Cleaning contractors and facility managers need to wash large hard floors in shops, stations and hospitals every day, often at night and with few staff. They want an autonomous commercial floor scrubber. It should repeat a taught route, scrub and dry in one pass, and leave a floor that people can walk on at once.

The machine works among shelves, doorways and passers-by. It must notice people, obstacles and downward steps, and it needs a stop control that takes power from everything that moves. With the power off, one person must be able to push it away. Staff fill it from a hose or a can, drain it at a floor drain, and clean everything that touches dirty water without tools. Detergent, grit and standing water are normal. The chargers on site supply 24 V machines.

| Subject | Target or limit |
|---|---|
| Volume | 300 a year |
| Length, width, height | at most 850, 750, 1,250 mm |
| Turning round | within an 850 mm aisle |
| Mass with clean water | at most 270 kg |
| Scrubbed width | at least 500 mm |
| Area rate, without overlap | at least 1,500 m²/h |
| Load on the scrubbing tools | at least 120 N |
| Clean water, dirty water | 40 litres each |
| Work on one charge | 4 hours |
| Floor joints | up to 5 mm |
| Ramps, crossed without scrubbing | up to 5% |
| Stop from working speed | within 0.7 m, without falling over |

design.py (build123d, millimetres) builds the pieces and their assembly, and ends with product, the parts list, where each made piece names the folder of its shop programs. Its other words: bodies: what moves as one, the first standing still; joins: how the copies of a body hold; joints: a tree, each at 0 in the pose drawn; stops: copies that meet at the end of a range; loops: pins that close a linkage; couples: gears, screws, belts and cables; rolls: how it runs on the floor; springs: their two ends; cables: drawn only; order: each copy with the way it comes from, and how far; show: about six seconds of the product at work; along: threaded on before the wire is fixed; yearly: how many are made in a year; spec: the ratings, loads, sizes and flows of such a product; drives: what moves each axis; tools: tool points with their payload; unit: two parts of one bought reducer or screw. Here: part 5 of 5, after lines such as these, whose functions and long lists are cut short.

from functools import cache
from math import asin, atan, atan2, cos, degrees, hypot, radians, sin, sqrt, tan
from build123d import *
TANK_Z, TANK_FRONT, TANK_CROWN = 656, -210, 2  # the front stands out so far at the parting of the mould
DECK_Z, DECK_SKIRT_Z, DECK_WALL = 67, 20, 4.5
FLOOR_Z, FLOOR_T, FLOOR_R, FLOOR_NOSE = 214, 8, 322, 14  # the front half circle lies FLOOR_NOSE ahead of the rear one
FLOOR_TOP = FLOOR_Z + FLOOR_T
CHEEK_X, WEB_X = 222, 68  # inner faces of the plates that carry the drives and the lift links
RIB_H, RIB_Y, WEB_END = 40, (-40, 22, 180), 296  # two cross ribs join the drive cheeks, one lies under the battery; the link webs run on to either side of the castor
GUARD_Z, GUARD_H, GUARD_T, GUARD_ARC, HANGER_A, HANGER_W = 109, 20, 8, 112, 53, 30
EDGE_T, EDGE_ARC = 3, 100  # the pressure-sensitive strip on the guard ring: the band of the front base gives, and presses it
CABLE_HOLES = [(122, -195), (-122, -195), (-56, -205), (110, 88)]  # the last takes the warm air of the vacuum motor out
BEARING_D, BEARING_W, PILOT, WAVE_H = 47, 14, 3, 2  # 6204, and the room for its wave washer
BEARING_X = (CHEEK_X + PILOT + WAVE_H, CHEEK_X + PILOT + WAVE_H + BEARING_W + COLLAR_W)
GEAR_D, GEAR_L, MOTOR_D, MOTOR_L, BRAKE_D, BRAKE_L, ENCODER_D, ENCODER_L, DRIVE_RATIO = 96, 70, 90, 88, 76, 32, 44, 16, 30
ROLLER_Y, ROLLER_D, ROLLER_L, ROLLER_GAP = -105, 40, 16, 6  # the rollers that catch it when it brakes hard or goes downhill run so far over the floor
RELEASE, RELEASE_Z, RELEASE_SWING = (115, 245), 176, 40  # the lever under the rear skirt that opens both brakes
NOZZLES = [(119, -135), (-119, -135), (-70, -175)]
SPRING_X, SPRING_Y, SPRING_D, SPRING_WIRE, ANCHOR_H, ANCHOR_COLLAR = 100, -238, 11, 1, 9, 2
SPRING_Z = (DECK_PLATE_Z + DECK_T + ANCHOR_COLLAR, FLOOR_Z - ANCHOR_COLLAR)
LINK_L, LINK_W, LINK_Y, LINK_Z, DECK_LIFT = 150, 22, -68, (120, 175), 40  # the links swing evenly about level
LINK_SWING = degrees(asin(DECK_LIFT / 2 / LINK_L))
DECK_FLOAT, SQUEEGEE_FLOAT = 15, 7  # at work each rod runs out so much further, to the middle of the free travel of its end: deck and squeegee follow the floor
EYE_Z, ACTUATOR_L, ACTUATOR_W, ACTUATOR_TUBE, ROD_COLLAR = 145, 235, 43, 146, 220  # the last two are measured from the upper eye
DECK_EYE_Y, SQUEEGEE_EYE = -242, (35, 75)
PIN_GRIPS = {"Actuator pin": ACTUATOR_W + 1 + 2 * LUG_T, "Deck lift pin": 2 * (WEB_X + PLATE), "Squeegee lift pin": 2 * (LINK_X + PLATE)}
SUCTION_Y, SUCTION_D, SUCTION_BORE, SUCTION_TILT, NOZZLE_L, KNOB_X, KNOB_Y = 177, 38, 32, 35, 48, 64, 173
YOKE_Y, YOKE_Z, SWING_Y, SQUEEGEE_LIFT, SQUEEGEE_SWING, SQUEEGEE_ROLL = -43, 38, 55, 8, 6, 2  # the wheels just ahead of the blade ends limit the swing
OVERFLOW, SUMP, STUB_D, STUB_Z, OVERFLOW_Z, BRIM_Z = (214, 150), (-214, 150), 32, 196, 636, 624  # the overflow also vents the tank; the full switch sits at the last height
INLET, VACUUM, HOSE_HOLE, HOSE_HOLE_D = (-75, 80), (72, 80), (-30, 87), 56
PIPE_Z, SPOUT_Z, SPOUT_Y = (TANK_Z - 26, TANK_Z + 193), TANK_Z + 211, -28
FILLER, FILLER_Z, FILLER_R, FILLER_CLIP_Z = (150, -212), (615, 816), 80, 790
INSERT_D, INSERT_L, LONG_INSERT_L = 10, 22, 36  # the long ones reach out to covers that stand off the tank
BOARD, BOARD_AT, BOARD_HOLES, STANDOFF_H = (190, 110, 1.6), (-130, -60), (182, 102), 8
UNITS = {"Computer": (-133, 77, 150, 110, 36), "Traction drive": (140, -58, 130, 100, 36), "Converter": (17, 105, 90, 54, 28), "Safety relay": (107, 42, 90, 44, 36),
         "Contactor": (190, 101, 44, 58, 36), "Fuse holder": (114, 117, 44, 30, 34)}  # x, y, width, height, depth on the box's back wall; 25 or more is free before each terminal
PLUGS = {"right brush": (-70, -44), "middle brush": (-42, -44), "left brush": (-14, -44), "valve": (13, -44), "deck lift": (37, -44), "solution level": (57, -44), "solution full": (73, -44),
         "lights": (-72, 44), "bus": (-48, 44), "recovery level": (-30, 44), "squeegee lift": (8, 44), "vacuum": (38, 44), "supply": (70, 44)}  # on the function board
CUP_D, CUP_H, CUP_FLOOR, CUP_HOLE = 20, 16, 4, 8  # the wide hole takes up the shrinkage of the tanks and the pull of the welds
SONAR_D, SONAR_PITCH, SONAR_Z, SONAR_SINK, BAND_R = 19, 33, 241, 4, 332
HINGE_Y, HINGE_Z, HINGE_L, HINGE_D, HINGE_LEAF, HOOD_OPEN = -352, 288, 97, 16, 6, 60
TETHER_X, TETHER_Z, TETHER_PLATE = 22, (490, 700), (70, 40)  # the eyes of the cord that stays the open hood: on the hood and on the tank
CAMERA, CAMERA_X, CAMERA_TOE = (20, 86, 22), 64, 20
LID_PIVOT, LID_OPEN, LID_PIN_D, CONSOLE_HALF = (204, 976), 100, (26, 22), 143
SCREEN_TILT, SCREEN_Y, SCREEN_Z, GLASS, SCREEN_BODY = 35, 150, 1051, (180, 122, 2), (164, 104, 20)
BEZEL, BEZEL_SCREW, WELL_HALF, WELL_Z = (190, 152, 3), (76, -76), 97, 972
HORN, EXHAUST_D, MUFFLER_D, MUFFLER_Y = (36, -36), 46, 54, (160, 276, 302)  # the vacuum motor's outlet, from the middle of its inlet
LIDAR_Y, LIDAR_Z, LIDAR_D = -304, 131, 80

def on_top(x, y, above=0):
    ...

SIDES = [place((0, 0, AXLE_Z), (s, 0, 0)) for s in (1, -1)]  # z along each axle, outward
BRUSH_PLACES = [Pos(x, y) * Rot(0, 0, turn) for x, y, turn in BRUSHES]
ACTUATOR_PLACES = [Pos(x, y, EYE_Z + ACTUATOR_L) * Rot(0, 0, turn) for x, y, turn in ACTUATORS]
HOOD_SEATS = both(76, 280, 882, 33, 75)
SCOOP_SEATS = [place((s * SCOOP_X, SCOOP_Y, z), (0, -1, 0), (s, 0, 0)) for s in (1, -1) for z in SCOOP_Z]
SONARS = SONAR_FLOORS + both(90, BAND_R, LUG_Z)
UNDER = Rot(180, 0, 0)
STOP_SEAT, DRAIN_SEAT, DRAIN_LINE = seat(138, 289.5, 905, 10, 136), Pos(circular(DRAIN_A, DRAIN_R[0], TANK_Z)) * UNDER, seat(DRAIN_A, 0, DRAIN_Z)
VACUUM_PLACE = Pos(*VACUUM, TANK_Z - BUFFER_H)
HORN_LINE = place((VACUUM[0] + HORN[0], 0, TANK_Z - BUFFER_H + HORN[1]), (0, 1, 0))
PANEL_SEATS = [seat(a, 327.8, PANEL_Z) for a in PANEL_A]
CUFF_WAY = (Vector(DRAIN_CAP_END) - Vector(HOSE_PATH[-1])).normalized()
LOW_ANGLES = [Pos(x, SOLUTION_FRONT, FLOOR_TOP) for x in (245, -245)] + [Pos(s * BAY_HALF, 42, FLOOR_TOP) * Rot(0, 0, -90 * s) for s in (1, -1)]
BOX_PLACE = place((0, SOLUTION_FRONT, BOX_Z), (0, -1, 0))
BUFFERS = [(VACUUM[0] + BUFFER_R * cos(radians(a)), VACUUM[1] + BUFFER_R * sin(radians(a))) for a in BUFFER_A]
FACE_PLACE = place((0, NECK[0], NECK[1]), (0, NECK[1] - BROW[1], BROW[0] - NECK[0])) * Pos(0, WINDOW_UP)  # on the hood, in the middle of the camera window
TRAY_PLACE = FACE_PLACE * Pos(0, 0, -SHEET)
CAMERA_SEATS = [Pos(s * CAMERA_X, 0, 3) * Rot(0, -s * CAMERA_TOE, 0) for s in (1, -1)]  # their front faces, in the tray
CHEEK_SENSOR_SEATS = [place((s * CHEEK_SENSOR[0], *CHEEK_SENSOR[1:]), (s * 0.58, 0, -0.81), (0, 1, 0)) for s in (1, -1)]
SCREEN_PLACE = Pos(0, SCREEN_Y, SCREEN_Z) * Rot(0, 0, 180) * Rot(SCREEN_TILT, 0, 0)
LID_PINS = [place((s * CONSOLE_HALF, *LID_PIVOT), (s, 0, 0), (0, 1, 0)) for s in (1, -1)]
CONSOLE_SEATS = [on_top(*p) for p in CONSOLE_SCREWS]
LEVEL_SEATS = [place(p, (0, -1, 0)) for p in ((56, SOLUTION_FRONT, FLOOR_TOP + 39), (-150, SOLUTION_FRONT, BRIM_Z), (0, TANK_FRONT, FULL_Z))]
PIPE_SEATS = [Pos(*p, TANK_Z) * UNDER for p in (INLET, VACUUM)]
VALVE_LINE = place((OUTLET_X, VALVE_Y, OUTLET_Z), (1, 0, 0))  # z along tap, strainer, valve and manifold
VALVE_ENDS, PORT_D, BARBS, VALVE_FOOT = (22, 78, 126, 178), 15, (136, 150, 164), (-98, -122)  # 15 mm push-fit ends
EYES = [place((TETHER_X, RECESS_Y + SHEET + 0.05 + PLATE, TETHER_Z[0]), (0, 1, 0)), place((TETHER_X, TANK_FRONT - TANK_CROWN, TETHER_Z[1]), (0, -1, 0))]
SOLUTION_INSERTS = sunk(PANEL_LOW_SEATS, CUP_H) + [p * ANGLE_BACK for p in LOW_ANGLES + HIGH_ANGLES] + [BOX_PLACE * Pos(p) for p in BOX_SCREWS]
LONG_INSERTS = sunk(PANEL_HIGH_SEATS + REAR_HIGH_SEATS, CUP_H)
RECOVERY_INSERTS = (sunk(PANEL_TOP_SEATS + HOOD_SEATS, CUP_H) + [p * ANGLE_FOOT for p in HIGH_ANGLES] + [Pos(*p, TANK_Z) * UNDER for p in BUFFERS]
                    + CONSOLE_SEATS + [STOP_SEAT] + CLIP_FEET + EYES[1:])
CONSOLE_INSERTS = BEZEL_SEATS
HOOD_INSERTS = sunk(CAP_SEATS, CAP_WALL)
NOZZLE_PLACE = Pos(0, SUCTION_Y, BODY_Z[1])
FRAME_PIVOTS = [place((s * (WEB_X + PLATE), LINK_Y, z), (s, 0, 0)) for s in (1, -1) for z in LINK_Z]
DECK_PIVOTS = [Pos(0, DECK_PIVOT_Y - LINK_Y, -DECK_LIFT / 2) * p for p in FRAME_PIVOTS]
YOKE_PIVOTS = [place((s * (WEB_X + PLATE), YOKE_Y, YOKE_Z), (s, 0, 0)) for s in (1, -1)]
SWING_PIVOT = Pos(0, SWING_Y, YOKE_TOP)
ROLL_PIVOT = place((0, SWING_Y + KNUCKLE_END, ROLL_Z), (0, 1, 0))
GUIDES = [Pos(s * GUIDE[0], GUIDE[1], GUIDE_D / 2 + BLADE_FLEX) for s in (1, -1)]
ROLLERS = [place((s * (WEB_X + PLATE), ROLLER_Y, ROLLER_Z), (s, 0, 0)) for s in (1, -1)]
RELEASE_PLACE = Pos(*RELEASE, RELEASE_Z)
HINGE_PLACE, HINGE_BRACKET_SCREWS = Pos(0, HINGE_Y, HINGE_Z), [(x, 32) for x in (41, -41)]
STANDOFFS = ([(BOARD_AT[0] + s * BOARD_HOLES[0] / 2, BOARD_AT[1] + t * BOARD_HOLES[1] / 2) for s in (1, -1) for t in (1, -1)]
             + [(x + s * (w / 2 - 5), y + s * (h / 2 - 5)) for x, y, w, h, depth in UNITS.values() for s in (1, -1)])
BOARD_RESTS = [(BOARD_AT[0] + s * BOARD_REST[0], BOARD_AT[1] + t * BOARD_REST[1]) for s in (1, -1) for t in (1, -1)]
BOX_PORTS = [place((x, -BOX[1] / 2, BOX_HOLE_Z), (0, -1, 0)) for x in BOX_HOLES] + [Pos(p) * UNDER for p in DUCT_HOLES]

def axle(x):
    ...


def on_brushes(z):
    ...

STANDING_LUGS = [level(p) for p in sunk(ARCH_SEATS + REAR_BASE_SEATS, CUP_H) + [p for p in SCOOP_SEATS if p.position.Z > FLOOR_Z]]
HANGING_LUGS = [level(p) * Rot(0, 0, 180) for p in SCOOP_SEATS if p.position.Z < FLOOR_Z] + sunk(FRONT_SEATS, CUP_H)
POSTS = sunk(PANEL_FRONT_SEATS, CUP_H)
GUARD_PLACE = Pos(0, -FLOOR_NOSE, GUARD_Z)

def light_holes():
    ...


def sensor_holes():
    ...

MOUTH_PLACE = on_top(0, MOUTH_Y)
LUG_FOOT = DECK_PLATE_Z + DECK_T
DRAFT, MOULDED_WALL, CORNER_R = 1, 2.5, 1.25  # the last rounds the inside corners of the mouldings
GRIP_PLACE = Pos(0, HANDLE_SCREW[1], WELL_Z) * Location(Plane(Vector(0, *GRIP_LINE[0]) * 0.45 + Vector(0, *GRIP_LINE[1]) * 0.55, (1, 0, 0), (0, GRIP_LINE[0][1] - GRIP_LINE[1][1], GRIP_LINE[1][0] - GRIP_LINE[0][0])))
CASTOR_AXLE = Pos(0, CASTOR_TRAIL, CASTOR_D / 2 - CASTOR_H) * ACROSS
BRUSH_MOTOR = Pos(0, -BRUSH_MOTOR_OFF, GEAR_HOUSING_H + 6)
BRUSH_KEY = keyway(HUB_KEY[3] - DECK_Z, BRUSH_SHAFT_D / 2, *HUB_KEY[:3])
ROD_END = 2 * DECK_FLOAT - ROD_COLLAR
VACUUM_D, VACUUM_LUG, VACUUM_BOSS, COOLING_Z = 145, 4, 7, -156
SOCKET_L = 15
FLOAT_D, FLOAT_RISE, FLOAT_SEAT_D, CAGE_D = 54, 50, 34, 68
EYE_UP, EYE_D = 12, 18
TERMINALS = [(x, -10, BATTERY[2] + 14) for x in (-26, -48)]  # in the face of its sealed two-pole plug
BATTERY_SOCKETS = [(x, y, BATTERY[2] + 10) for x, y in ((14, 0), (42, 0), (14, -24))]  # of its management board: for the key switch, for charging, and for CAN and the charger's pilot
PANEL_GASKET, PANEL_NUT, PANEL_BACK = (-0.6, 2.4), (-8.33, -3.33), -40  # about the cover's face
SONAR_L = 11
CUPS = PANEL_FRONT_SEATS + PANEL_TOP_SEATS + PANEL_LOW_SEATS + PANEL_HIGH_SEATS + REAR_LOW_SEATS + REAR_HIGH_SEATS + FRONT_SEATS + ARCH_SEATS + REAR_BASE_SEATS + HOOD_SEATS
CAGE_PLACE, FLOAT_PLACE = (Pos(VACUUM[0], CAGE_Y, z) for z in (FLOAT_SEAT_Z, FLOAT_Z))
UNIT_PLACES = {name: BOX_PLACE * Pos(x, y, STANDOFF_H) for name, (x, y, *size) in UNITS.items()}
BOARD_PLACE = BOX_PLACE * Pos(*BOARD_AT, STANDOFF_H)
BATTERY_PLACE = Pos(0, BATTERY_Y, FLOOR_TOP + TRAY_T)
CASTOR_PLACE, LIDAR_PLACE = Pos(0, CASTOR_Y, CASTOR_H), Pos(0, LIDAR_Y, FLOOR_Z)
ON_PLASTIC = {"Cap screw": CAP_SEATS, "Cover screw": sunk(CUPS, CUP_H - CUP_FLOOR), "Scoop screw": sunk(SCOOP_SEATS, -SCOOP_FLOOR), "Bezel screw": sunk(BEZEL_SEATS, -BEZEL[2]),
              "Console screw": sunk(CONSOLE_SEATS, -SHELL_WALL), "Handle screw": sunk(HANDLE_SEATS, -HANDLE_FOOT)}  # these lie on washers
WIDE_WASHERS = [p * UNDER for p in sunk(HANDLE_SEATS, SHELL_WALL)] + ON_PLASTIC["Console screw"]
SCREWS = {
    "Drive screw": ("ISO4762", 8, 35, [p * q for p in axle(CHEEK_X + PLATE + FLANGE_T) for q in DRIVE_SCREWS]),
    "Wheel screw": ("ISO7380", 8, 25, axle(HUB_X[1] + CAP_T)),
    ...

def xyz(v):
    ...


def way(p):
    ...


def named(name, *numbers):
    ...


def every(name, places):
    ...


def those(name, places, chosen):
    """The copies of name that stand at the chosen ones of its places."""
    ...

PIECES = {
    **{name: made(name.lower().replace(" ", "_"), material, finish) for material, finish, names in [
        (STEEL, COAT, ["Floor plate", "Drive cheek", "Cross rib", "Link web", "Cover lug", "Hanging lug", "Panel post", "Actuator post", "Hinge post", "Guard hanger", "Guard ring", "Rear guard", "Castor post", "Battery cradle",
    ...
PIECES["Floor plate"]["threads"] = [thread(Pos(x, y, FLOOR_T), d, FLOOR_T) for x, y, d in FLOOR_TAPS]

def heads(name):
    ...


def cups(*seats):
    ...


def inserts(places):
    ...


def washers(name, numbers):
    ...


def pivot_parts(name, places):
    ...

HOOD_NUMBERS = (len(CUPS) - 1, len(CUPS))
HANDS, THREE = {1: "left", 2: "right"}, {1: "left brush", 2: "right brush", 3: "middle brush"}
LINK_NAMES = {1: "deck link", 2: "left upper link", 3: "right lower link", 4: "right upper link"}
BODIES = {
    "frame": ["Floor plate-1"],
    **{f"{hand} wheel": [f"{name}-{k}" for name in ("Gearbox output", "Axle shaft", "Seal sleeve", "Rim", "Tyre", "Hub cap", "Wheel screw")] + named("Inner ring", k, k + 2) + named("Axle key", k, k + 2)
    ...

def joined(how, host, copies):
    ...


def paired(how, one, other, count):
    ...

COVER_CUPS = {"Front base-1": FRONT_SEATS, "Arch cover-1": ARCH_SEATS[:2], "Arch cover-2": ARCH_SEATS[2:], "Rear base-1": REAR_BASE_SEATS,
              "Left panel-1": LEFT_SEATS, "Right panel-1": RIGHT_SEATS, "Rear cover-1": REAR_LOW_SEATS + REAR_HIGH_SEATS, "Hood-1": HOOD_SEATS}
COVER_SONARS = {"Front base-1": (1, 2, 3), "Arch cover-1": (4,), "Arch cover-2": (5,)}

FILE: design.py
FLOOR_GROMMETS = every("Floor grommet", CABLE_HOLES) + ["Hose grommet-1"]
STANDING = every("Cover lug", STANDING_LUGS) + every("Panel post", POSTS) + every("Actuator post", 4) + ["Hinge post-1", "Battery cradle-1"]
HANGING = every("Hanging lug", HANGING_LUGS) + every("Drive cheek", 2) + every("Guard hanger", 2) + every("Rear guard", 2) + ["Castor post-1"]
JOINS = (joined("weld", "Floor plate-1", STANDING + HANGING + every("Cross rib", RIB_Y) + every("Link web", 2))
         + [join for k in (1, 2, 3) for join in joined("weld", f"Cross rib-{k}", every("Link web", 2) + (every("Drive cheek", 2) if k < 3 else []))]
         + joined("weld", "Swing bar-1", every("Roll lug", 2)) + joined("weld", "Guard ring-1", every("Guard hanger", 2))
         + joined("weld", "Deck plate-1", every("Deck lug", 2)) + joined("weld", "Yoke base-1", every("Yoke side", 2)) + joined("weld", "Battery gate-1", every("Gate post", 2))
         + [[f"Inner ring-{k + n}", f"Axle shaft-{k}", "press"] for k in HANDS for n in (0, 2)]
         + paired("press", "Shaft seal", "Bearing housing", 2) + paired("magnet", "Brush keeper", "Magnet", 3)
         + [[f"Bush-{k + n}", f"Lift link-{k}", "press"] for k in LINK_NAMES for n in (0, 4)] + [["Bush-9", "Yoke side-1", "press"], ["Bush-10", "Yoke side-2", "press"]]
         + joined("press", "Knuckle-1", named("Knuckle bush", 1, 2)) + [[f"Knuckle bush-{k + 2}", f"Roll lug-{k}", "press"] for k in (1, 2)]
         + joined("press", "Solution tank-1", inserts(SOLUTION_INSERTS) + ["Tank grommet-1"] + named("Small grommet", 1, 2, 3))
         + joined("weld", "Solution tank-1", ["Overflow pipe-1", "Sump boss-1"]) + [["Drain spout-1", "Recovery tank-1", "weld"]]
         + joined("press", "Recovery tank-1", inserts(RECOVERY_INSERTS) + every("Long insert", LONG_INSERTS) + named("Tank grommet", 2, 3) + ["Small grommet-4", "Mouth seal-1"])
         + joined("press", "Console-1", inserts(CONSOLE_INSERTS) + every("Lid barrel", 2)) + joined("press", "Hood-1", inserts(HOOD_INSERTS))
         + joined("press", "Lid-1", every("Lid pin", 2)) + joined("press", "Floor plate-1", FLOOR_GROMMETS)
         + joined("press", "Electronics box-1", every("Standoff", STANDOFFS) + every("Box grommet", BOX_PORTS) + ["Box seal-1"])
         + joined("press", "Hinge bracket-1", every("Bracket insert", 2))
         + [[f"{one}", f"{other}", "press"] for one, other in [
             ("Outlet elbow-1", "Small grommet-1"), ("Level sensor-1", "Small grommet-2"), ("Level sensor-2", "Small grommet-3"), ("Level sensor-3", "Small grommet-4"),
             ("Strainer-1", "Outlet elbow-1"), ("Solenoid valve-1", "Strainer-1"), ("Manifold-1", "Solenoid valve-1"), ("Filler pipe-1", "Tank grommet-1"),
             ("Tank pipe-1", "Tank grommet-2"), ("Tank pipe-2", "Tank grommet-3"), ("Inlet elbow-1", "Tank pipe-1"), ("Suction elbow-1", "Tank pipe-2"), ("Float cage-1", "Suction elbow-1"),
             ("Muffler-1", "Vacuum motor-1"), ("Socket cap-1", "Charging socket-1")]]
         + [["Debris basket-1", "Inlet elbow-1", "rests"], ["Pipe clip-1", "Drain cuff-1", "clamp"], ["Pipe clip-2", "Filler pipe-1", "clamp"]]
         + [join for cover, seats in COVER_CUPS.items() for join in joined("glue", cover, cups(seats))]
         + [join for cover, numbers in COVER_SONARS.items() for join in joined("glue", cover, named("Sonar pair", *numbers))]
         + joined("glue", "Front base-1", every("Screw scoop", SCOOP_SEATS))
         + joined("glue", "Hood-1", ["Foam tape-1", "Camera tray-1", "Hinge bracket-1", "Tether plate-1", "Left light strip-1", "Right light strip-1"])
         + [["Safety edge-1", "Guard ring-1", "glue"], ["Grip sensor-1", "Handle-1", "glue"], ["Filler funnel-1", "Filler pipe-1", "glue"]] + joined("glue", "Electronics box-1", every("Board rest", BOARD_RESTS))
         + [["Vacuum seal-1", "Vacuum motor-1", "glue"], ["Front panel-1", "Foam tape-1", "glue"], ["Touch screen-1", "Screen bezel-1", "glue"], ["Drop sensor-1", "Left cheek cap-1", "glue"], ["Drop sensor-2", "Right cheek cap-1", "glue"]])

X, Y, Z = [1, 0, 0], [0, 1, 0], [0, 0, 1]
RIGHTWARD, FORWARD, DOWN = [-1, 0, 0], [0, -1, 0], [0, 0, -1]


def joint(name, on, moves, at, axis, kind="hinge", **more):
    return {"name": name, "type": kind, "on": on, "moves": moves, "at": xyz(at.position), "axis": axis, **more}


LINK_RANGE = [round(LINK_SWING - degrees(asin((DECK_LIFT / 2 + DECK_FLOAT) / LINK_L)) - 0.05, 1), round(2 * LINK_SWING + 0.05, 1)]
SQUEEGEE_STROKE, SQUEEGEE_DROP = 14.7, 3.6  # the squeegee actuator's upper limit switch is set at this stroke; the yoke hangs so many degrees down when the rod is out
JOINTS = [
    *[joint(f"{hand} wheel", "frame", f"{hand} wheel", axle(BEARING_X[0] + BEARING_W / 2)[k - 1], X) for k, hand in HANDS.items()],
    *[joint(f"{hand} rotor", "frame", f"{hand} rotor", axle(CHEEK_X - GEAR_L - 4)[k - 1], X) for k, hand in HANDS.items()],
    joint("castor swivel", "frame", "castor fork", CASTOR_PLACE * Pos(0, 0, -15), Z), joint("castor wheels", "castor fork", "castor wheels", CASTOR_PLACE * CASTOR_AXLE, X),
    joint("deck actuator", "frame", "deck actuator", ACTUATOR_PLACES[0], X, range=[-1, 1]),
    joint("deck lift", "deck actuator", "deck rod", ACTUATOR_PLACES[0] * Pos(0, 0, -120), Z, "slide", range=[-DECK_FLOAT, DECK_LIFT]),
    joint("deck float", "deck rod", "deck rod end", ACTUATOR_PLACES[0] * Pos(0, 0, ROD_END + 2), Z, "slide", range=[0, 2 * DECK_FLOAT], holds_by="load"),
    *[joint(name, "frame", name, FRAME_PIVOTS[k - 1] * Pos(0, 0, 5), RIGHTWARD, range=LINK_RANGE) for k, name in LINK_NAMES.items()],
    joint("deck level", "deck link", "deck", DECK_PIVOTS[0] * Pos(0, 0, 5), X, range=LINK_RANGE),
    *[joint(brush, "deck", brush, on_brushes(DECK_Z + 4)[k - 1], Z) for k, brush in THREE.items()],
    joint("squeegee actuator", "frame", "squeegee actuator", ACTUATOR_PLACES[1], X, range=[-4.5, 2]),
    joint("squeegee lift", "squeegee actuator", "squeegee rod", ACTUATOR_PLACES[1] * Pos(0, 0, -120), Z, "slide", range=[-SQUEEGEE_FLOAT, SQUEEGEE_STROKE]),
    joint("squeegee float", "squeegee rod", "squeegee rod end", ACTUATOR_PLACES[1] * Pos(0, 0, ROD_END + 2), Z, "slide", range=[0, 2 * SQUEEGEE_FLOAT], holds_by="load"),
    joint("yoke", "frame", "yoke", YOKE_PIVOTS[0] * Pos(0, 0, 5), X, range=[-SQUEEGEE_DROP, SQUEEGEE_LIFT]),
    joint("squeegee swing", "yoke", "knuckle", SWING_PIVOT * Pos(0, 0, 5), Z, range=[-SQUEEGEE_SWING, SQUEEGEE_SWING], holds_by="load"),
    joint("squeegee roll", "knuckle", "squeegee", ROLL_PIVOT * Pos(0, 0, 5), Y, range=[-SQUEEGEE_ROLL, SQUEEGEE_ROLL], holds_by="load", after={"squeegee lift": SQUEEGEE_STROKE}),  # on a level floor the blades hold it level
    *[joint(f"{hand} guide wheel", "squeegee", f"{hand} guide wheel", GUIDES[k - 1], X) for k, hand in HANDS.items()],
    *[joint(f"{hand} roller", "frame", f"{hand} roller", ROLLERS[k - 1] * Pos(0, 0, ROLLER_L / 2), X) for k, hand in HANDS.items()],
    joint("brake release", "frame", "brake release", RELEASE_PLACE, X, range=[0, RELEASE_SWING], holds_by=["Release base-1", "Release lever-1"]),
    joint("float", "frame", "float", FLOAT_PLACE, Z, "slide", range=[0, FLOAT_RISE], holds_by="load"),
    joint("lid", "frame", "lid", LID_PINS[0], RIGHTWARD, range=[0, LID_OPEN], holds_by=["Lid pin-1", "Lid barrel-1"]),
    *[joint(f"{hand} hood screw", "frame", f"{hand} hood screw", HOOD_SEATS[k - 1] * Pos(0, 0, -CUP_H), way(HOOD_SEATS[k - 1]), "screw", pitch=1, range=[0, 9000], comes_out=True, after={"lid": 60})
      for k, hand in HANDS.items()],
    joint("hood", "frame", "hood", HINGE_PLACE, X, range=[0, HOOD_OPEN], holds_by="hand", after={"lid": 60, "left hood screw": 9000, "right hood screw": 9000}),
    # The detent of the key and the latch of the stop button lie inside the bought switches
    joint("key", "frame", "key", PANEL_SEATS[0] * Pos(0, 0, -3), xyz(-Plane(PANEL_SEATS[0]).z_dir), range=[0, 90], holds_by=["Key switch-1", "Key barrel-1"]),
    joint("stop button", "frame", "stop button", STOP_SEAT * Pos(0, 0, 11), xyz(-Plane(STOP_SEAT).z_dir), "slide", range=[0, 4], holds_by=["Stop switch-1", "Stop button-1"])]
LOOPS = [*[{"between": [name, "deck"], "at": xyz((DECK_PIVOTS[k - 1] * Pos(0, 0, 5)).position), "axis": X} for k, name in LINK_NAMES.items() if k > 1],
         {"between": ["deck rod end", "deck"], "at": [0, DECK_EYE_Y, EYE_Z], "axis": X}, {"between": ["squeegee rod end", "yoke"], "at": [*SQUEEGEE_EYE, EYE_Z], "axis": X}]


# ---------------------------------------------------------------- Order of assembly
def put(copies, origin=None, travel=40, **more):
    step = {"put": [copies] if isinstance(copies, str) else copies, **more}
    return {**step, "from": origin, "travel": travel} if origin else step


def each(copies, places, travel=30):
    """Each copy comes down the z of its place; those that come the same way share a step."""
    steps = {}
    for copy, p in zip(copies, places):
        steps.setdefault(tuple(way(p)), []).append(copy)
    return [put(names, list(origin), travel) for origin, names in steps.items()]


def screwed(name, *numbers):
    kind, d, length, places = SCREWS[name]
    numbers = numbers or range(1, len(places) + 1)
    seats = [places[k - 1] for k in numbers]
    return each(washers(name, numbers), seats, length + 2) + each(named(name, *numbers), seats, length + 2)


def group(name, *steps):
    return {"group": name, "steps": [s for step in steps for s in (step if isinstance(step, list) else [step])]}


def cover_steps(cover, origin, travel, *more):
    """The cover gets its cups and sensors aside, goes on, and is screwed."""
    seats, sonars = COVER_CUPS[cover], COVER_SONARS.get(cover, ())
    numbers = [int(name.split("-")[1]) for name in cups(seats)]
    return [group(cover.lower(), put(cover), each(cups(seats), [CUPS[k - 1] for k in numbers], 20), each(named("Sonar pair", *sonars), [SONARS[k - 1] for k in sonars], 20), *more),
            put(f"@{cover.lower()}", origin, travel), *screwed("Cover screw", *numbers)]


def drive_steps(k):
    hand, out, inward = HANDS[k], way(SIDES[k - 1]), way(SIDES[2 - k])
    rings = lambda n: [f"Inner ring-{n}", f"Outer ring-{n}"]
    return [put([f"{name}-{k}" for name in ("Gearbox", "Gearbox output", "Traction stator", "Traction rotor", "Traction brake", "Traction encoder")], path=[[4 * inward[0], 0, 0], [0, 180, 0], [0, 0, -180]]),
            group(f"{hand} shaft", put(f"Axle shaft-{k}"), put(rings(k), inward, 60), put(rings(k + 2), out, 85), put(f"Axle key-{k}", Z, 10)),
            group(f"{hand} axle", put(f"Bearing housing-{k}"), put(f"@{hand} shaft", inward, 120), put(f"Seal sleeve-{k}", out, 70), put(f"Shaft seal-{k}", out, 70), put(f"Axle key-{k + 2}", Z, 10)),
            put(f"Wave washer-{k}", out, 90), put(f"@{hand} axle", out, 150), *screwed("Drive screw", *range(4 * k - 3, 4 * k + 1))]


def parts(k, *names):
    return [f"{name}-{k}" for name in names]


def pinned(name, k, clip):
    return [put(f"{name}-{k}", X, PIN_GRIPS[name] + 12), put(named("Pin clip", 2 * clip - 1, 2 * clip), Z, 14)]


def blade_steps(end, origin):
    return [put(f"{end} blade-1", origin, 70), put(f"{end} strap-1", origin, 70), *screwed(f"{end} blade screw")]


def pressed(places):
    return each(inserts(places), places, INSERT_L + 2)


BOX_OUT = way(BOX_PLACE)
ORDER = [
    put("Floor plate-1"), put(STANDING, Z, 30), put(HANGING, DOWN, 30), put(every("Cross rib", RIB_Y), DOWN, 170), put(every("Link web", 2), DOWN, 50), put("Guard ring-1", DOWN, 30), put(FLOOR_GROMMETS, Z, 20), put("Safety edge-1", FORWARD, 30),
    put("Lidar-1", path=[[0, 16, 0], [0, 0, -120]]), *screwed("Lidar screw"), put(named("Spring anchor", 3, 4), DOWN, 10), *drive_steps(1), *drive_steps(2),
    put(parts(1, "Release base", "Release lever"), DOWN, 60), put(heads("Release screw"), DOWN, 70),
    *[group(f"{hand} guide", put(parts(k, "Guide fork", "Guide wheel")), put(f"Guide nut-{k}", Z, 32)) for k, hand in HANDS.items()],
    group("swing bar", put("Swing bar-1"), put(every("Roll lug", 2), Z, 10), put("Knuckle bush-3", FORWARD, 12), put("Knuckle bush-4", Y, 12), put("@left guide", DOWN, 30), put("@right guide", DOWN, 30),
          put(named("Guide nut", 3, 4), Z, 16)),
    group("knuckle", put("Knuckle-1"), put("Knuckle bush-1", DOWN, 12), put("Knuckle bush-2", Z, 12)),
    group("yoke", put("Yoke base-1"), put("Yoke side-1", X), put("Yoke side-2", RIGHTWARD), put("Bush-9", RIGHTWARD, 12), put("Bush-10", X, 12),
          put("@knuckle", Z, 110), put("Swing screw-1", Z, 110), put("@swing bar", Y, 40), put("Roll screw-1", Y, 50)),
    put("@yoke", DOWN, 160), *each(pivot_parts("Shoulder screw", YOKE_PIVOTS), YOKE_PIVOTS, 26),
    group("squeegee actuator", put(parts(2, "Actuator case", "Actuator rod", "Rod end")), put("Squeegee spring-1", along="Actuator rod-2")), put("@squeegee actuator", Z, 270), *pinned("Actuator pin", 2, 2), *pinned("Squeegee lift pin", 1, 4),
    *[group(f"link {k}", put(f"Lift link-{k}"), put(named("Bush", k, k + 4), way(FRAME_PIVOTS[k - 1] * UNDER), 12)) for k in LINK_NAMES],
    *[group(f"{brush} drive", put(parts(k, "Brush gearbox", "Brush motor", "Brush shaft")), put(f"Hub key-{k}", way(BRUSH_PLACES[k - 1] * BRUSH_KEY[0]), 8)) for k, brush in THREE.items()],

    group("deck", put("Deck plate-1"), put(every("Deck lug", 2), Z, 20), put(named("Spring anchor", 1, 2) + every("Water nozzle", 3), Z, 12), put("Deck housing-1", Z, 140),
          put("Bow-1", DOWN, 40), screwed("Bow screw"), put("@middle brush drive", Z, 120), put(parts(1, "Actuator case", "Actuator rod", "Rod end"), Z, 40), pinned("Deck lift pin", 1, 3),
          [step for k in LINK_NAMES for step in (put(f"@link {k}", way(FRAME_PIVOTS[k - 1]), 12), put(f"Shoulder screw-{k + 4}", way(FRAME_PIVOTS[k - 1]), 26))],
          put("@left brush drive", Z, 40), put("@right brush drive", Z, 40), screwed("Gearmotor screw"),
          put(every("Deck spring", 2), Z, 12), put(every("Brush hub", 3), DOWN, 40), put(every("Magnet", 3), DOWN, 20), screwed("Magnet screw")),
    put("@deck", DOWN, 400), *each(pivot_parts("Shoulder screw", FRAME_PIVOTS), FRAME_PIVOTS, 260), *pinned("Actuator pin", 1, 1),
    put(every("Roller", 2), DOWN, 50), *[put(f"Roller screw-{k}", path=[[34 * s, 0, 0], [0, 0, -40]]) for k, s in ((1, 1), (2, -1))],
    group("squeegee", put("Squeegee body-1"), blade_steps("Rear", Y), blade_steps("Front", FORWARD), put("Suction nozzle-1", Z, 20), screwed("Nozzle screw")),
    put("@squeegee", Y, 60), put(every("Squeegee knob", 2), Z, 26), put(parts(1, "Castor head", "Castor fork", "Castor wheels"), DOWN, 30),
    *[step for k in HANDS for step in (put(parts(k, "Rim", "Tyre"), way(SIDES[k - 1]), 60), put(f"Hub cap-{k}", way(SIDES[k - 1]), 10))], *screwed("Wheel screw"),
    group("solution tank", put("Solution tank-1"), pressed(SOLUTION_INSERTS), put(["Tank grommet-1"] + named("Small grommet", 1, 2, 3), FORWARD, 30), put(named("Level sensor", 1, 2) + ["Outlet elbow-1"], FORWARD, 30),
          put(["Overflow pipe-1", "Sump boss-1"], DOWN, 420), put("Sump plug-1", DOWN, 14),
          put("Strainer-1", X, 16), put("Solenoid valve-1", X, 16), put("Manifold-1", X, 16)),
    put("@solution tank", Z, 200), *screwed("Valve screw"), put(every("Tank angle", LOW_ANGLES), Z, 60), *screwed("Angle screw", *range(1, 2 * len(LOW_ANGLES) + 1)),
    group("vacuum motor", put("Vacuum motor-1"), put("Vacuum seal-1", Z, 10)),
    group("recovery tank", put("Recovery tank-1"), pressed(RECOVERY_INSERTS), each(every("Long insert", LONG_INSERTS), LONG_INSERTS, LONG_INSERT_L),
          put("Drain spout-1", DOWN, 20), each(named("Tank grommet", 2, 3) + ["Small grommet-4"], PIPE_SEATS + LEVEL_SEATS[2:]),
          put("Level sensor-3", FORWARD, 30), put("Inlet elbow-1", path=[[0, 0, -20], [0, -128, 0], [20, 0, 0], [0, 0, 180]]), put("Tank pipe-1", DOWN, 230),  # each head is held through the mouth while its pipe is pushed up into it
          put("Suction elbow-1", path=[[0, 0, -10], [0, -124, 0], [-20, 0, 0], [0, 0, 160]]), put("Tank pipe-2", DOWN, 230),
          put(["Float cage-1", "Float ball-1"], path=[[0, -SOCKET_L - 2, 0], [0, 0, 160]]),
          put("Debris basket-1", path=[[0, 0, 2], [0, -14, 0], [10, 0, 0], [0, 0, 190]]), put("Mouth seal-1", way(MOUTH_PLACE), 20),
          put(every("Buffer", BUFFERS), DOWN, 40), put("@vacuum motor", DOWN, 40), screwed("Vacuum screw"), put("Muffler-1", Y, 30)),
    put("@recovery tank", Z, 180), put(named("Tank angle", 5, 6), FORWARD, 120), *screwed("Angle screw", 9, 10, 11, 12),
    group("battery gate", put("Battery gate-1"), put(every("Gate post", 2), Y, 20)), group("battery", put("Battery-1"), put("@battery gate", Y, 20), screwed("Battery screw")),
    put("@battery", Y, 220), *screwed("Gate screw"),
    group("electronics", put("Electronics box-1"), put(every("Standoff", STANDOFFS), Y, 12), put(every("Board rest", BOARD_RESTS), BOX_OUT, 70),
          each(every("Box grommet", BOX_PORTS), [BOX_PLACE * p for p in BOX_PORTS], 10), put(parts(1, "Function board", *UNITS), BOX_OUT, 70), screwed("Board screw"), screwed("Unit screw"),
          put("Box seal-1", BOX_OUT, 10)),
    put("@electronics", path=[[0, -4, 0], [540, 0, 0]]), put(named("Box pillar", 1, 3), BOX_OUT, 75), put(named("Box pillar", 2, 4), path=[[0, -40, 0], [0, 0, 40], [0, -35, 0]]),
    put("Box cover-1", path=[[0, -2, 0], [540, 0, 0]]), *screwed("Box cover screw"),
    group("filler", put("Filler pipe-1"), put("Pipe clip-2", Z, 100)), put("@filler", FORWARD, 60), *screwed("Clip screw", 2), put("Filler funnel-1", Z, 80),
    group("camera tray", put("Camera tray-1"), each(every("Camera", 2), [TRAY_PLACE * p for p in CAMERA_SEATS]), screwed("Camera screw")),
    *[group(f"{hand} cheek", put(f"{hand.title()} cheek cap-1"), put(f"Drop sensor-{k}", way(CHEEK_SENSOR_SEATS[k - 1]), 20)) for k, hand in HANDS.items()],
    group("hinge bracket", put("Hinge bracket-1"), put(every("Bracket insert", 2), DOWN, 12)),
    group("hood", put("Hood-1"), pressed(HOOD_INSERTS), each(cups(HOOD_SEATS), HOOD_SEATS, 20), put("Foam tape-1", FORWARD), put("Front panel-1", FORWARD, 110),
          put("@camera tray", way(FACE_PLACE * UNDER), 40), put("@left cheek", FORWARD, 60), put("@right cheek", FORWARD, 60), screwed("Cap screw"),
          put("Left light strip-1", [1, -1, 0]), put("Right light strip-1", [-1, -1, 0]), put("@hinge bracket", DOWN, 40), put(["Lower leaf-1", "Upper leaf-1"], DOWN, 30), screwed("Bracket screw"),
          put("Tether plate-1", Y, 20), put("Eye screw-1", Y, 12)),
    put("Eye screw-2", FORWARD, 12), put("@hood", FORWARD, 320), *screwed("Hinge screw"), *screwed("Cover screw", *HOOD_NUMBERS),
    *cover_steps("Front base-1", FORWARD, 260, put(every("Screw scoop", SCOOP_SEATS), FORWARD, 80)), *screwed("Scoop screw"),
    *cover_steps("Arch cover-1", X, 60), *cover_steps("Arch cover-2", RIGHTWARD, 60), *cover_steps("Rear base-1", Y, 240),
    *cover_steps("Left panel-1", X, 170), *cover_steps("Right panel-1", RIGHTWARD, 170),
    *cover_steps("Rear cover-1", Y, 80, each(every("Panel gasket", 2), PANEL_SEATS, 10), put(parts(1, "Key switch", "Key barrel"), way(PANEL_SEATS[0]), 50), put("Charging socket-1", way(PANEL_SEATS[1]), 50),
                 each(every("Panel nut", 2), [p * UNDER for p in PANEL_SEATS], 42), put("Socket cap-1", way(PANEL_SEATS[1]), 8)),
    group("drain", put(parts(1, "Drain elbow", "Drain hose", "Drain cuff")), put("Pipe clip-1", xyz(CUFF_WAY), 160)), put("@drain", way(DRAIN_LINE), 70), *screwed("Clip screw", 1),
    put(["Stop switch-1", "Stop button-1"], way(STOP_SEAT), 14),
    group("console", put("Console-1"), pressed(CONSOLE_INSERTS)), put("@console", way(on_top(0, 0)), 40), *each(those("Wide washer", WIDE_WASHERS, ON_PLASTIC["Console screw"]), CONSOLE_SEATS, 18), *screwed("Console screw"),
    group("handle", put("Handle-1"), put("Grip sensor-1", DOWN, 30)), put("@handle", Z, 80), *screwed("Handle screw"), *[put(every(name, 2), path=[[0, 0, -drop], [0, -104, 0], [0, 0, 160]]) for name, drop in (("Wide washer", 12), ("Handle nut", 10.4))],
    put("Lid-1", Z, 230), *[put(parts(k, "Lid pin", "Lid barrel"), path=[[-40 * s, 0, 0], [0, 0, -12], [-78 * s, 0, 0], [0, -54, 0], [0, 0, 170]]) for k, s in ((1, 1), (2, -1))],  # nuts and hinges go in by the screen's window
    group("screen", put("Screen bezel-1"), put("Touch screen-1", way(SCREEN_PLACE), 30)), put("@screen", way(SCREEN_PLACE), 70), *screwed("Bezel screw"),
    *[put(parts(k, "Brush disc", "Brush keeper", "Bristles"), DOWN, 40) for k in THREE]]

# ---------------------------------------------------------------- Cables and hoses
BEND = 3.4  # radius in diameters


def cable(d, finish, *route):
    """The route gives the ends and corners, each on the body named last before it."""
    body, stations = "frame", []
    for item in route:
        if isinstance(item, str):
            body = item
        else:
            stations.append((body, Vector(item)))
    ways = [(q - p).normalized() for (_, p), (_, q) in zip(stations, stations[1:])]
    through = [(*stations[0], ways[0])]
    for (body, corner), before, after in zip(stations[1:], ways, ways[1:]):
        leg = BEND * d * tan(radians(before.get_angle(after)) / 2)
        through += [(body, corner - before * leg, before), (body, corner + after * leg, after)]
    through.append((*stations[-1], ways[-1]))
    kept = [t for t, later in zip(through, through[1:]) if t is through[0] or (t[1] - later[1]).length > 2] + through[-1:]
    return {"d": d, "finish": finish, "through": [[body, xyz(p), xyz(heading)] for body, p, heading in kept]}


def plug(name, shift=0):
    return (BOARD_PLACE * Pos(PLUGS[name][0] + shift, PLUGS[name][1], BOARD[2])).position


def socket(p, *local):
    return (p * Pos(*local)).position


def terminal(name, *local):
    return socket(UNIT_PLACES[name], *local)


RED, LEAD_BLACK, SIGNAL, WATER = "red rubber", "black rubber", "grey rubber", "clear"
HOOD_EYE, TANK_EYE = (socket(p, 0, 0, EYE_UP) for p in EYES)
STAY_PULL = (HOOD_EYE - HINGE_PLACE.position).rotate(Axis.X, HOOD_OPEN) + HINGE_PLACE.position - TANK_EYE  # from eye to eye, with the hood open
TANK_PULL, HOOD_PULL = STAY_PULL.normalized(), -STAY_PULL.normalized().rotate(Axis.X, -HOOD_OPEN)  # the cord leaves each eye in line with that pull
STAY_BENDS, STAY_Z = (TANK_EYE + TANK_PULL * 18, HOOD_EYE + HOOD_PULL * 22), 427  # the cord hangs down to here, and is taut when the hood is open
STAY = cable(3, LEAD_BLACK, TANK_EYE + TANK_PULL * EYE_D / 2, STAY_BENDS[0], (TETHER_X, STAY_BENDS[0].Y, STAY_Z), "hood", (TETHER_X, STAY_BENDS[1].Y, STAY_Z), STAY_BENDS[1], HOOD_EYE + HOOD_PULL * EYE_D / 2)
# Rails. 24 V, 150 Ah from the battery: the key switch turns its management board on, and the charging socket feeds it through that board and its own fuse.
# At work it gives about 30 A, which is four hours on four fifths of its charge: brushes 3 x 3, vacuum 12, traction 5, the rest 4.
# 7.5 A fuse: converter (5 A) and safety controller (1 A). 60 A fuse and contactor: function board (30 A, 50 A for seconds) and traction drive (9 A, 2 x 21 A for seconds).
# The minus leads meet at the traction drive. 12 V, 8 A from the converter: computer, and from its ports the lidar, screen and sonars; the cameras take 5 V from its USB sockets.
# Traction drive: each motor with its brake on one four-core lead, each encoder on its own. Function board, each behind a fuse: three brush motors (5 A, held to 12 A), vacuum motor (12 A),
# two actuators (2 A each), valve, light strips and three level switches. The safety controller reads the stop button's two contacts, the lidar's field, both drop sensors, the safety edge,
# the grip sensor, the switch of the brake release and the charger's pilot. It drops the contactor: all drives lose their supply and the spring brakes close. It passes the battery's CAN on to the computer.
# The lidar's safety outputs branch off to the safety controller inside the box, and the cores that run together are drawn as one cable
# Plugs, hose cuffs and clamps, the cord's knots and the ties that relieve each loom at its grommets are left out
CABLES = [
    # Suction hose
    cable(38, LEAD_BLACK, "squeegee", socket(NOZZLE_PLACE * Rot(SUCTION_TILT, 0, 0), 0, 0, NOZZLE_L), (0, 136, 121), "frame", (-27, 90, 187), (-33, 85, 330), (-75, 80, 540), (*INLET, PIPE_Z[0])),
    # Warm air of the vacuum motor, out under the chassis
    cable(38, LEAD_BLACK, socket(VACUUM_PLACE, 0, 0, COOLING_Z), (72, 80, 453), (110, 88, 379), (*CABLE_HOLES[3], STUB_Z)),
    # Water to the right brush
    cable(9, WATER, socket(VALVE_LINE, -26, 0, BARBS[0]), (-64, -197, 250), (-120, -216, 262), (-128, -203, 188), "deck", (-119, -135, 121), (*NOZZLES[1], LUG_FOOT + 24)),
    # Water to the middle brush
    cable(9, WATER, socket(VALVE_LINE, -26, 0, BARBS[1]), (-50, -204, 250), (-61, -207, 185), "deck", (-70, -175, 119), (*NOZZLES[2], LUG_FOOT + 24)),
    # Water to the left brush
    cable(9, WATER, socket(VALVE_LINE, -26, 0, BARBS[2]), (-36, -192, 250), (-8, -210, 242), (60, -211, 248), (115, -208, 253), (126, -199, 189), "deck", (119, -135, 122), (*NOZZLES[0], LUG_FOOT + 24)),
    # Battery plus to the fuse
    cable(9, RED, socket(BATTERY_PLACE, *TERMINALS[0]), (-26, 122, 590), (-10, 38, 483), (-5, -149, 483), (53, -160, 522), (112, -142, 502), terminal("Fuse holder", -2, -15, 24)),
    # Battery minus to the traction drive
    cable(9, LEAD_BLACK, socket(BATTERY_PLACE, *TERMINALS[1]), (-48, 132, 590), (-29, 97, 542), (-1, 28, 443), (7, -143, 424), terminal("Traction drive", -65, 37, 25)),
    # Fuse to contactor
    cable(8, RED, terminal("Fuse holder", 22, -6, 18), terminal("Contactor", -22, 10, 18)),
    # Contactor to traction drive
    cable(8, RED, terminal("Contactor", -2, -29, 14), terminal("Traction drive", 48, 50, 14)),
    # Contactor to function board
    cable(6, RED, terminal("Contactor", -2, -29, 28), (188, -146, 454), (10, -167, 452), (-56, -144, 429), plug("supply", 3.6)),
    # Function board minus to the traction drive
    cable(6, LEAD_BLACK, plug("supply", -3.6), (-64, -148, 429), (-39, -145, 406), (31, -146, 410), terminal("Traction drive", -65, 23, 28)),
    # Converter minus to the traction drive
    cable(5, LEAD_BLACK, terminal("Converter", 19, -27, 6), (36, -124, 398), terminal("Traction drive", -65, 11, 6)),
    # Key switch to the battery, two cores
    cable(4, SIGNAL, socket(PANEL_SEATS[0], 0, 0, PANEL_BACK), (14, 270, 640), (14, 225, 586), socket(BATTERY_PLACE, *BATTERY_SOCKETS[0])),
    # Charging socket to the battery, 2 x 4 mm2 and two pilot cores
    cable(10, LEAD_BLACK, socket(PANEL_SEATS[1], 0, 0, PANEL_BACK), (46, 263, 640), (42, 226, 586), socket(BATTERY_PLACE, *BATTERY_SOCKETS[1])),
    # Fuse to converter
    cable(5, RED, terminal("Fuse holder", -22, 0, 14), terminal("Converter", 45, 12, 14)),
    # Converter to computer, two cores
    cable(5, LEAD_BLACK, terminal("Converter", -45, 5, 14), terminal("Computer", 75, 33, 14)),
    # Safety controller to contactor coil, two cores
    cable(4, SIGNAL, terminal("Safety relay", 45, -2, 5), (202, -123, 485), terminal("Contactor", 12, -29, 5)),
    # Converter to safety controller, 24 V, two cores
    cable(4, SIGNAL, terminal("Converter", 45, -15, 8), (82, -126, 535), terminal("Safety relay", -25, 22, 8)),
    # Safety controller to traction drive, CAN and enable
    cable(4, SIGNAL, terminal("Safety relay", 3, -22, 10), terminal("Traction drive", -30, 50, 10)),
    # Computer to safety controller, CAN
    cable(4, SIGNAL, terminal("Computer", 75, -18, 14), terminal("Safety relay", -45, 17, 14)),
    # Computer to function board, CAN
    cable(4, SIGNAL, terminal("Computer", -45, -55, 26), (-178, -144, 429), plug("bus")),
    # Left traction motor and brake
    cable(9, LEAD_BLACK, terminal("Traction drive", -1, -50, 22), (139, -140, 294), (133, -185, 256), (128, -185, 200), (124, -113, 181), (124, -59, 152), (124, -16, 152)),
    # Left encoder
    cable(5, SIGNAL, terminal("Traction drive", -12, -50, 20), (128, -138, 286), (115, -185, 248), (112, -184, 206), (105, -101, 190), (93, -29, 165), (24, 0, 156), (24, 0, 130)),
    # Right traction motor and brake
    cable(9, LEAD_BLACK, terminal("Traction drive", -48, -50, 25), (92, -143, 294), (41, -168, 275), (-40, -174, 278), (-117, -188, 278), (-128, -183, 201), (-125, -113, 181), (-124, -58, 152), (-124, -16, 152)),
    # Right encoder
    cable(5, SIGNAL, terminal("Traction drive", -50, -50, 13), (90, -131, 283), (0, -158, 267), (-70, -173, 269), (-106, -188, 257), (-114, -183, 207), (-105, -101, 191), (-94, -29, 165), (-24, 0, 156), (-24, 0, 130)),
    # Left brush motor
    cable(7, LEAD_BLACK, plug("left brush"), (-144, -146, 341), (-139, -146, 287), (-100, -180, 293), (40, -181, 291), (132, -200, 292), (134, -199, 185), "deck", (140, -153, 135), socket(BRUSH_PLACES[0] * BRUSH_MOTOR, -9, 49, DECK_Z + 30)),
    # Right brush motor
    cable(7, LEAD_BLACK, plug("right brush"), (-200, -144, 341), (-193, -148, 295), (-141, -198, 273), (-134, -195, 187), "deck", (-145, -153, 135), socket(BRUSH_PLACES[1] * BRUSH_MOTOR, 9, 49, DECK_Z + 30)),
    # Middle brush motor
    cable(7, LEAD_BLACK, plug("middle brush"), (-172, -151, 341), (-199, -139, 286), (-144, -167, 272), (-59, -235, 284), (-47, -208, 189), "deck", (-38, -194, 135), socket(BRUSH_PLACES[2] * BRUSH_MOTOR, 9, 49, DECK_Z + 30)),
    # Deck actuator
    cable(5, LEAD_BLACK, plug("deck lift"), (-93, -134, 341), (-79, -154, 290), (-64, -185, 301), "deck actuator", (-42, -206, 348), socket(ACTUATOR_PLACES[0], -ACTUATOR_W / 2, 36, -32)),
    # Squeegee actuator
    cable(5, LEAD_BLACK, plug("squeegee lift"), (-122, -144, 429), (-8, -140, 390), (-12, 23, 381), "squeegee actuator", (-2, 39, 348), socket(ACTUATOR_PLACES[1], ACTUATOR_W / 2, 36, -32)),
    # Vacuum motor
    cable(7, LEAD_BLACK, plug("vacuum"), (-92, -141, 429), (-48, -153, 403), (-1, -140, 396), (8, 25, 403), (31, 34, 543), socket(VACUUM_PLACE, -12, -46, -101)),
    # Solenoid valve
    cable(5, LEAD_BLACK, plug("valve"), (-117, -135, 341), (-132, -144, 314), (-127, -140, 275), (-109, -140, 275)),
    # Solution level switch
    cable(4, SIGNAL, plug("solution level"), (-73, -135, 341), (-34, -138, 320), (-15, -137, 290), (56, -143, 261), socket(LEVEL_SEATS[0], 0, 0, 16)),
    # Solution full switch
    cable(4, SIGNAL, plug("solution full"), (-57, -140, 341), (-70, -146, 320), (-79, -151, 284), (-94, -187, 285), (-150, -182, 624), socket(LEVEL_SEATS[1], 0, 0, 16)),
    # Recovery level switch
    cable(4, SIGNAL, plug("recovery level"), (-160, -145, 429), (-117, -147, 358), (-129, -144, 297), (-116, -182, 296), (-76, -178, 585), (-22, -217, 653), (0, -232, 760), (0, -244, 849), socket(LEVEL_SEATS[2], 0, 0, 16)),
    # Screen
    cable(6, SIGNAL, terminal("Computer", 75, -50, 18), (-5, -136, 472), (0, 30, 471), (-13, 99, 560), (-12, 107, 650), (-4, 104, 790), (-2, 106, 960), (0, 122, 1010), socket(SCREEN_PLACE, 0, 0, BEZEL[2] - SCREEN_BODY[2])),
    # Grip sensor, four cores
    cable(3, SIGNAL, terminal("Safety relay", -45, 1, 12), (6, -130, 488), (3, 30, 485), (-6, 110, 570), (-6, 115, 650), (5, 104, 790), (4, 107, 942), (0, 230, 952), (0, 322, 963), socket(GRIP_PLACE, 0, 4, -MOULDED_WALL - 3)),
    # Stop button, four cores
    cable(5, SIGNAL, terminal("Safety relay", -45, -7, 19), (8, -137, 480), (10, 22, 473), (109, 20, 491), (141, 60, 560), (146, 159, 587), (151, 249, 606), (195, 235, 676), (210, 216, 821), (200, 221, 887), socket(STOP_SEAT, 0, -15, 7)),
    # Battery to safety controller: CAN, and the contact that is open while the charger is plugged in
    cable(5, SIGNAL, socket(BATTERY_PLACE, *BATTERY_SOCKETS[2]), (14, 150, 586), (8, 103, 571), (8, 27, 444), (8, -131, 435), (88, -136, 448), terminal("Safety relay", -19, -22, 18)),
    # Safety edge, two cores
    cable(3, SIGNAL, terminal("Safety relay", 33, -22, 22), (140, -140, 453), (215, -137, 444), (213, -134, 340), (190, -132, 317), (182, -140, 283), (136, -209, 241), (130, -208, 206), (226, -226, 206), (233, -216, 131), socket(GUARD_PLACE * Rot(0, 0, EDGE_ARC / 2 - 1), 0, -FLOOR_R - GUARD_T, GUARD_H + 1.5)),
    # Switch of the brake release, two cores
    cable(4, SIGNAL, terminal("Safety relay", 45, -13, 22), (223, -140, 474), (221, -142, 345), (187, -141, 315), (166, -141, 283), (113, -193, 236), (107, -190, 208), (104, -93, 196), (104, -48, 171), (105, 39, 166), (126, 111, 168), (123, 180, 167), socket(RELEASE_PLACE, 8, -34, -9)),
    # Bowden cable to the left brake
    cable(5, LEAD_BLACK, socket(RELEASE_PLACE, 0, -34, -8), (115, 173, 168), (66, 115, 170), (55, 69, 176), (51, 22, 152), (51, 4, 152)),
    # Bowden cable to the right brake
    cable(5, LEAD_BLACK, socket(RELEASE_PLACE, -8, -34, -8), (107, 181, 168), (51, 165, 169), (-54, 156, 182), (-61, 70, 177), (-51, 23, 152), (-51, 4, 152)),
    # Lidar
    cable(6, SIGNAL, terminal("Computer", 27, -55, 30), (-106, -148, 445), (-104, -162, 410), (-84, -150, 350), (-82, -135, 312), (-74, -137, 283), (-69, -189, 287), (-67, -215, 252), (-62, -213, 201), (-56, -237, 198), (-57, -258, 201), (-92, -267, 201), (-87, -304, 190), socket(LIDAR_PLACE, -LIDAR_D / 2 - 10, 0, -24)),
    # Sonar bus
    cable(4, SIGNAL, terminal("Computer", -75, -32, 16), (-226, -134, 490), (-225, -132, 348), (-207, -131, 316), (-201, -140, 289), (-203, -208, 257), (-209, -229, 246), socket(SONARS[2], SONAR_PITCH / 2, 0, -SONAR_L)),
    # Left camera
    cable(5, SIGNAL, terminal("Computer", 75, -32, 30), (-40, -148, 490), (-23, -166, 440), (20, -144, 339), (28, -148, 292), (40, -191, 282), (44, -265, 297), "hood", (44, -295, 341), (45, -292, 535), (44, -275, 620), (50, -236, 689), (63, -222, 790), (80, -244, 797), socket(TRAY_PLACE * CAMERA_SEATS[0], 0, 0, -CAMERA[2])),
    # Left drop sensor
    cable(3.5, SIGNAL, terminal("Safety relay", -45, 7, 31), (36, -149, 494), (38, -166, 420), (37, -139, 330), (39, -142, 291), (61, -192, 279), (62, -269, 295), "hood", (62, -299, 341), (150, -268, 400), (177, -272, 428), socket(sensor_holes()[0], 0, 0, 12.5)),
    # Left light strip, two cores
    cable(4, SIGNAL, plug("lights", 2.2), (-200, -137, 429), (-149, -167, 389), (13, -159, 354), (33, -138, 330), (39, -133, 286), (74, -183, 262), (79, -266, 294), "hood", (73, -300, 343), (75, -297, 501), (200, -234, 600), (234, -160, 723), (268, -102, 832), socket(light_holes()[0], 0, 0, 1)),
    # Right camera
    cable(5, SIGNAL, terminal("Computer", 57, -55, 30), (-76, -148, 450), (-68, -158, 414), (-34, -144, 339), (-29, -148, 295), (-37, -192, 282), (-43, -268, 295), "hood", (-46, -300, 342), (-43, -299, 536), (-45, -279, 618), (-48, -235, 689), (-61, -221, 790), (-80, -244, 797), socket(TRAY_PLACE * CAMERA_SEATS[1], 0, 0, -CAMERA[2])),
    # Right drop sensor
    cable(3.5, SIGNAL, terminal("Safety relay", -45, -15, 26), (49, -144, 472), (26, -140, 445), (14, -160, 380), (-18, -144, 335), (-19, -144, 286), (-55, -194, 284), (-62, -270, 297), "hood", (-61, -299, 342), (-150, -268, 400), (-177, -271, 428), socket(sensor_holes()[1], 0, 0, 12.5)),
    # Right light strip, two cores
    cable(4, SIGNAL, plug("lights", -2.2), (-204, -137, 429), (-192, -133, 328), (-185, -136, 291), (-146, -195, 290), (-89, -231, 291), (-76, -269, 296), "hood", (-75, -302, 341), (-76, -298, 500), (-200, -236, 599), (-242, -162, 721), (-267, -101, 832), socket(light_holes()[1], 0, 0, 1)),
    # Sonar bus, right front to middle
    cable(4, SIGNAL, socket(SONARS[2], SONAR_PITCH / 2 + SONAR_D / 2, 0, -7), (-195, -265, 241), (-120, -304, 239), (-60, -327, 241), (-43, -333, 241), socket(SONARS[0], -SONAR_PITCH / 2 - SONAR_D / 2, 0, -7)),
    # Sonar bus, middle to left front
    cable(4, SIGNAL, socket(SONARS[0], SONAR_PITCH / 2 + SONAR_D / 2, 0, -7), (43, -333, 241), (60, -327, 241), (120, -304, 239), (195, -265, 241), socket(SONARS[1], -SONAR_PITCH / 2 - SONAR_D / 2, 0, -7)),
    # Sonar bus, left front to arch
    cable(4, SIGNAL, socket(SONARS[1], SONAR_PITCH / 2 + SONAR_D / 2, 0, -7), (256, -206, 245), (281, -160, 266), (302, -113, 271), (316, -55, 268), (323, -23, 258), socket(SONARS[3], -SONAR_PITCH / 2, SONAR_D / 2, -8)),
    # Sonar bus, right front to arch
    cable(4, SIGNAL, socket(SONARS[2], -SONAR_PITCH / 2 - SONAR_D / 2, 0, -7), (-256, -206, 245), (-281, -160, 266), (-302, -113, 271), (-316, -55, 268), (-323, -23, 258), socket(SONARS[4], SONAR_PITCH / 2, SONAR_D / 2, -8)),
]

HANGING_FREE = {"deck float": 0, "squeegee float": 0}
product = {
    "name": "Autonomous scrubber-dryer", "yearly": 300, "pieces": PIECES, "bodies": BODIES, "joins": JOINS, "joints": JOINTS, "loops": LOOPS, "order": ORDER, "cables": CABLES + [STAY],
    "couples": [{"follows": f"{hand} rotor", "drive": f"{hand} wheel", "ratio": DRIVE_RATIO, "between": [f"Traction rotor-{k}", f"Gearbox output-{k}"], "unit": True} for k, hand in HANDS.items()],
    "drives": [*[{"joint": f"{hand} wheel", "by": parts(k, "Traction stator", "Traction rotor"), "rated": 20, "peak": 40, "speed": 480, "brake": True} for k, hand in HANDS.items()],
               *[{"joint": brush, "by": parts(k, "Brush gearbox", "Brush shaft"), "rated": 3.5, "peak": 8, "speed": 1500} for k, brush in THREE.items()],
               *[{"joint": name, "by": parts(k, "Actuator case", "Actuator rod"), "rated": 500, "peak": 600, "speed": 12, "brake": True} for k, name in ((1, "deck lift"), (2, "squeegee lift"))]],
    "stops": [{"joint": "hood", "at": at, "between": ["Upper leaf-1", "Lower leaf-1"]} for at in (0, HOOD_OPEN)]  # the cord comes taut there too, and takes a hand's push off the hinge
    + [{"joint": name, "at": s * end, "between": ["Swing bar-1", f"Yoke side-{k}"]} for name, end in (("squeegee swing", SQUEEGEE_SWING), ("squeegee roll", SQUEEGEE_ROLL)) for k, s in ((1, -1), (2, 1))],
    "springs": [{"copy": f"Deck spring-{k}", "from": ["deck", [s * SPRING_X, SPRING_Y, SPRING_Z[0]]], "to": ["frame", [s * SPRING_X, SPRING_Y, SPRING_Z[1]]]} for k, s in ((1, 1), (2, -1))]
    + [{"copy": "Squeegee spring-1", "from": ["squeegee rod end", xyz(socket(ACTUATOR_PLACES[1], 0, 0, -ROD_COLLAR))], "to": ["squeegee actuator", xyz(socket(ACTUATOR_PLACES[1], 0, 0, -ACTUATOR_TUBE))]}],
    "rolls": {"along": FORWARD, "wheels": [["left wheel", "Tyre-1"], ["right wheel", "Tyre-2"], ["castor wheels", "Castor wheels-1"]]},  # the drive ramps at 0.6 m/s2; a harder stop or a downward ramp sets it on the rollers
    "tools": [{"on": "Solution tank-1", "at": [0, 20, (FLOOR_TOP + TANK_Z) / 2], "payload_kg": 40}],
    "show": [{"move": {"deck lift": DECK_LIFT, "squeegee lift": SQUEEGEE_STROKE, **HANGING_FREE}, "seconds": 0.7}, {"move": {"roll": 250}, "seconds": 0.7},
             {"move": {"deck lift": 0, "squeegee lift": 0, **HANGING_FREE}, "seconds": 0.6},
             {"move": {"deck lift": -DECK_FLOAT, "deck float": DECK_FLOAT, "squeegee lift": -SQUEEGEE_FLOAT, "squeegee float": SQUEEGEE_FLOAT}, "seconds": 0.3},
             {"move": {"roll": 900, "left brush": -1080, "right brush": 1080, "middle brush": 1080, "squeegee swing": 4}, "seconds": 2.4, "steady": True},
             {"move": {"lid": 80, "squeegee swing": 0}, "seconds": 0.8}, {"move": {"lid": 0}, "seconds": 0.7}],
    "spec": {"size": [735, 680, 1100], "grams": 200000, "volts": 24, "run_hours": 4,  # 240 kg at work, less 40 litres of water
             "flows": [{"of": "water", "bar": 0.05, "in": [*FILLER, FILLER_Z[1] - 30], "out": xyz(socket(VALVE_LINE, -24, 0, BARBS[1])), "bore": 3.5},
                       {"of": "air", "bar": 0.1, "in": [*INLET, PIPE_Z[0] + 5], "out": xyz(socket(HORN_LINE, 0, 0, MUFFLER_Y[2] - 5)), "open": {"float": 0}, "shut": {"float": FLOAT_RISE}, "bore": 20}]}}
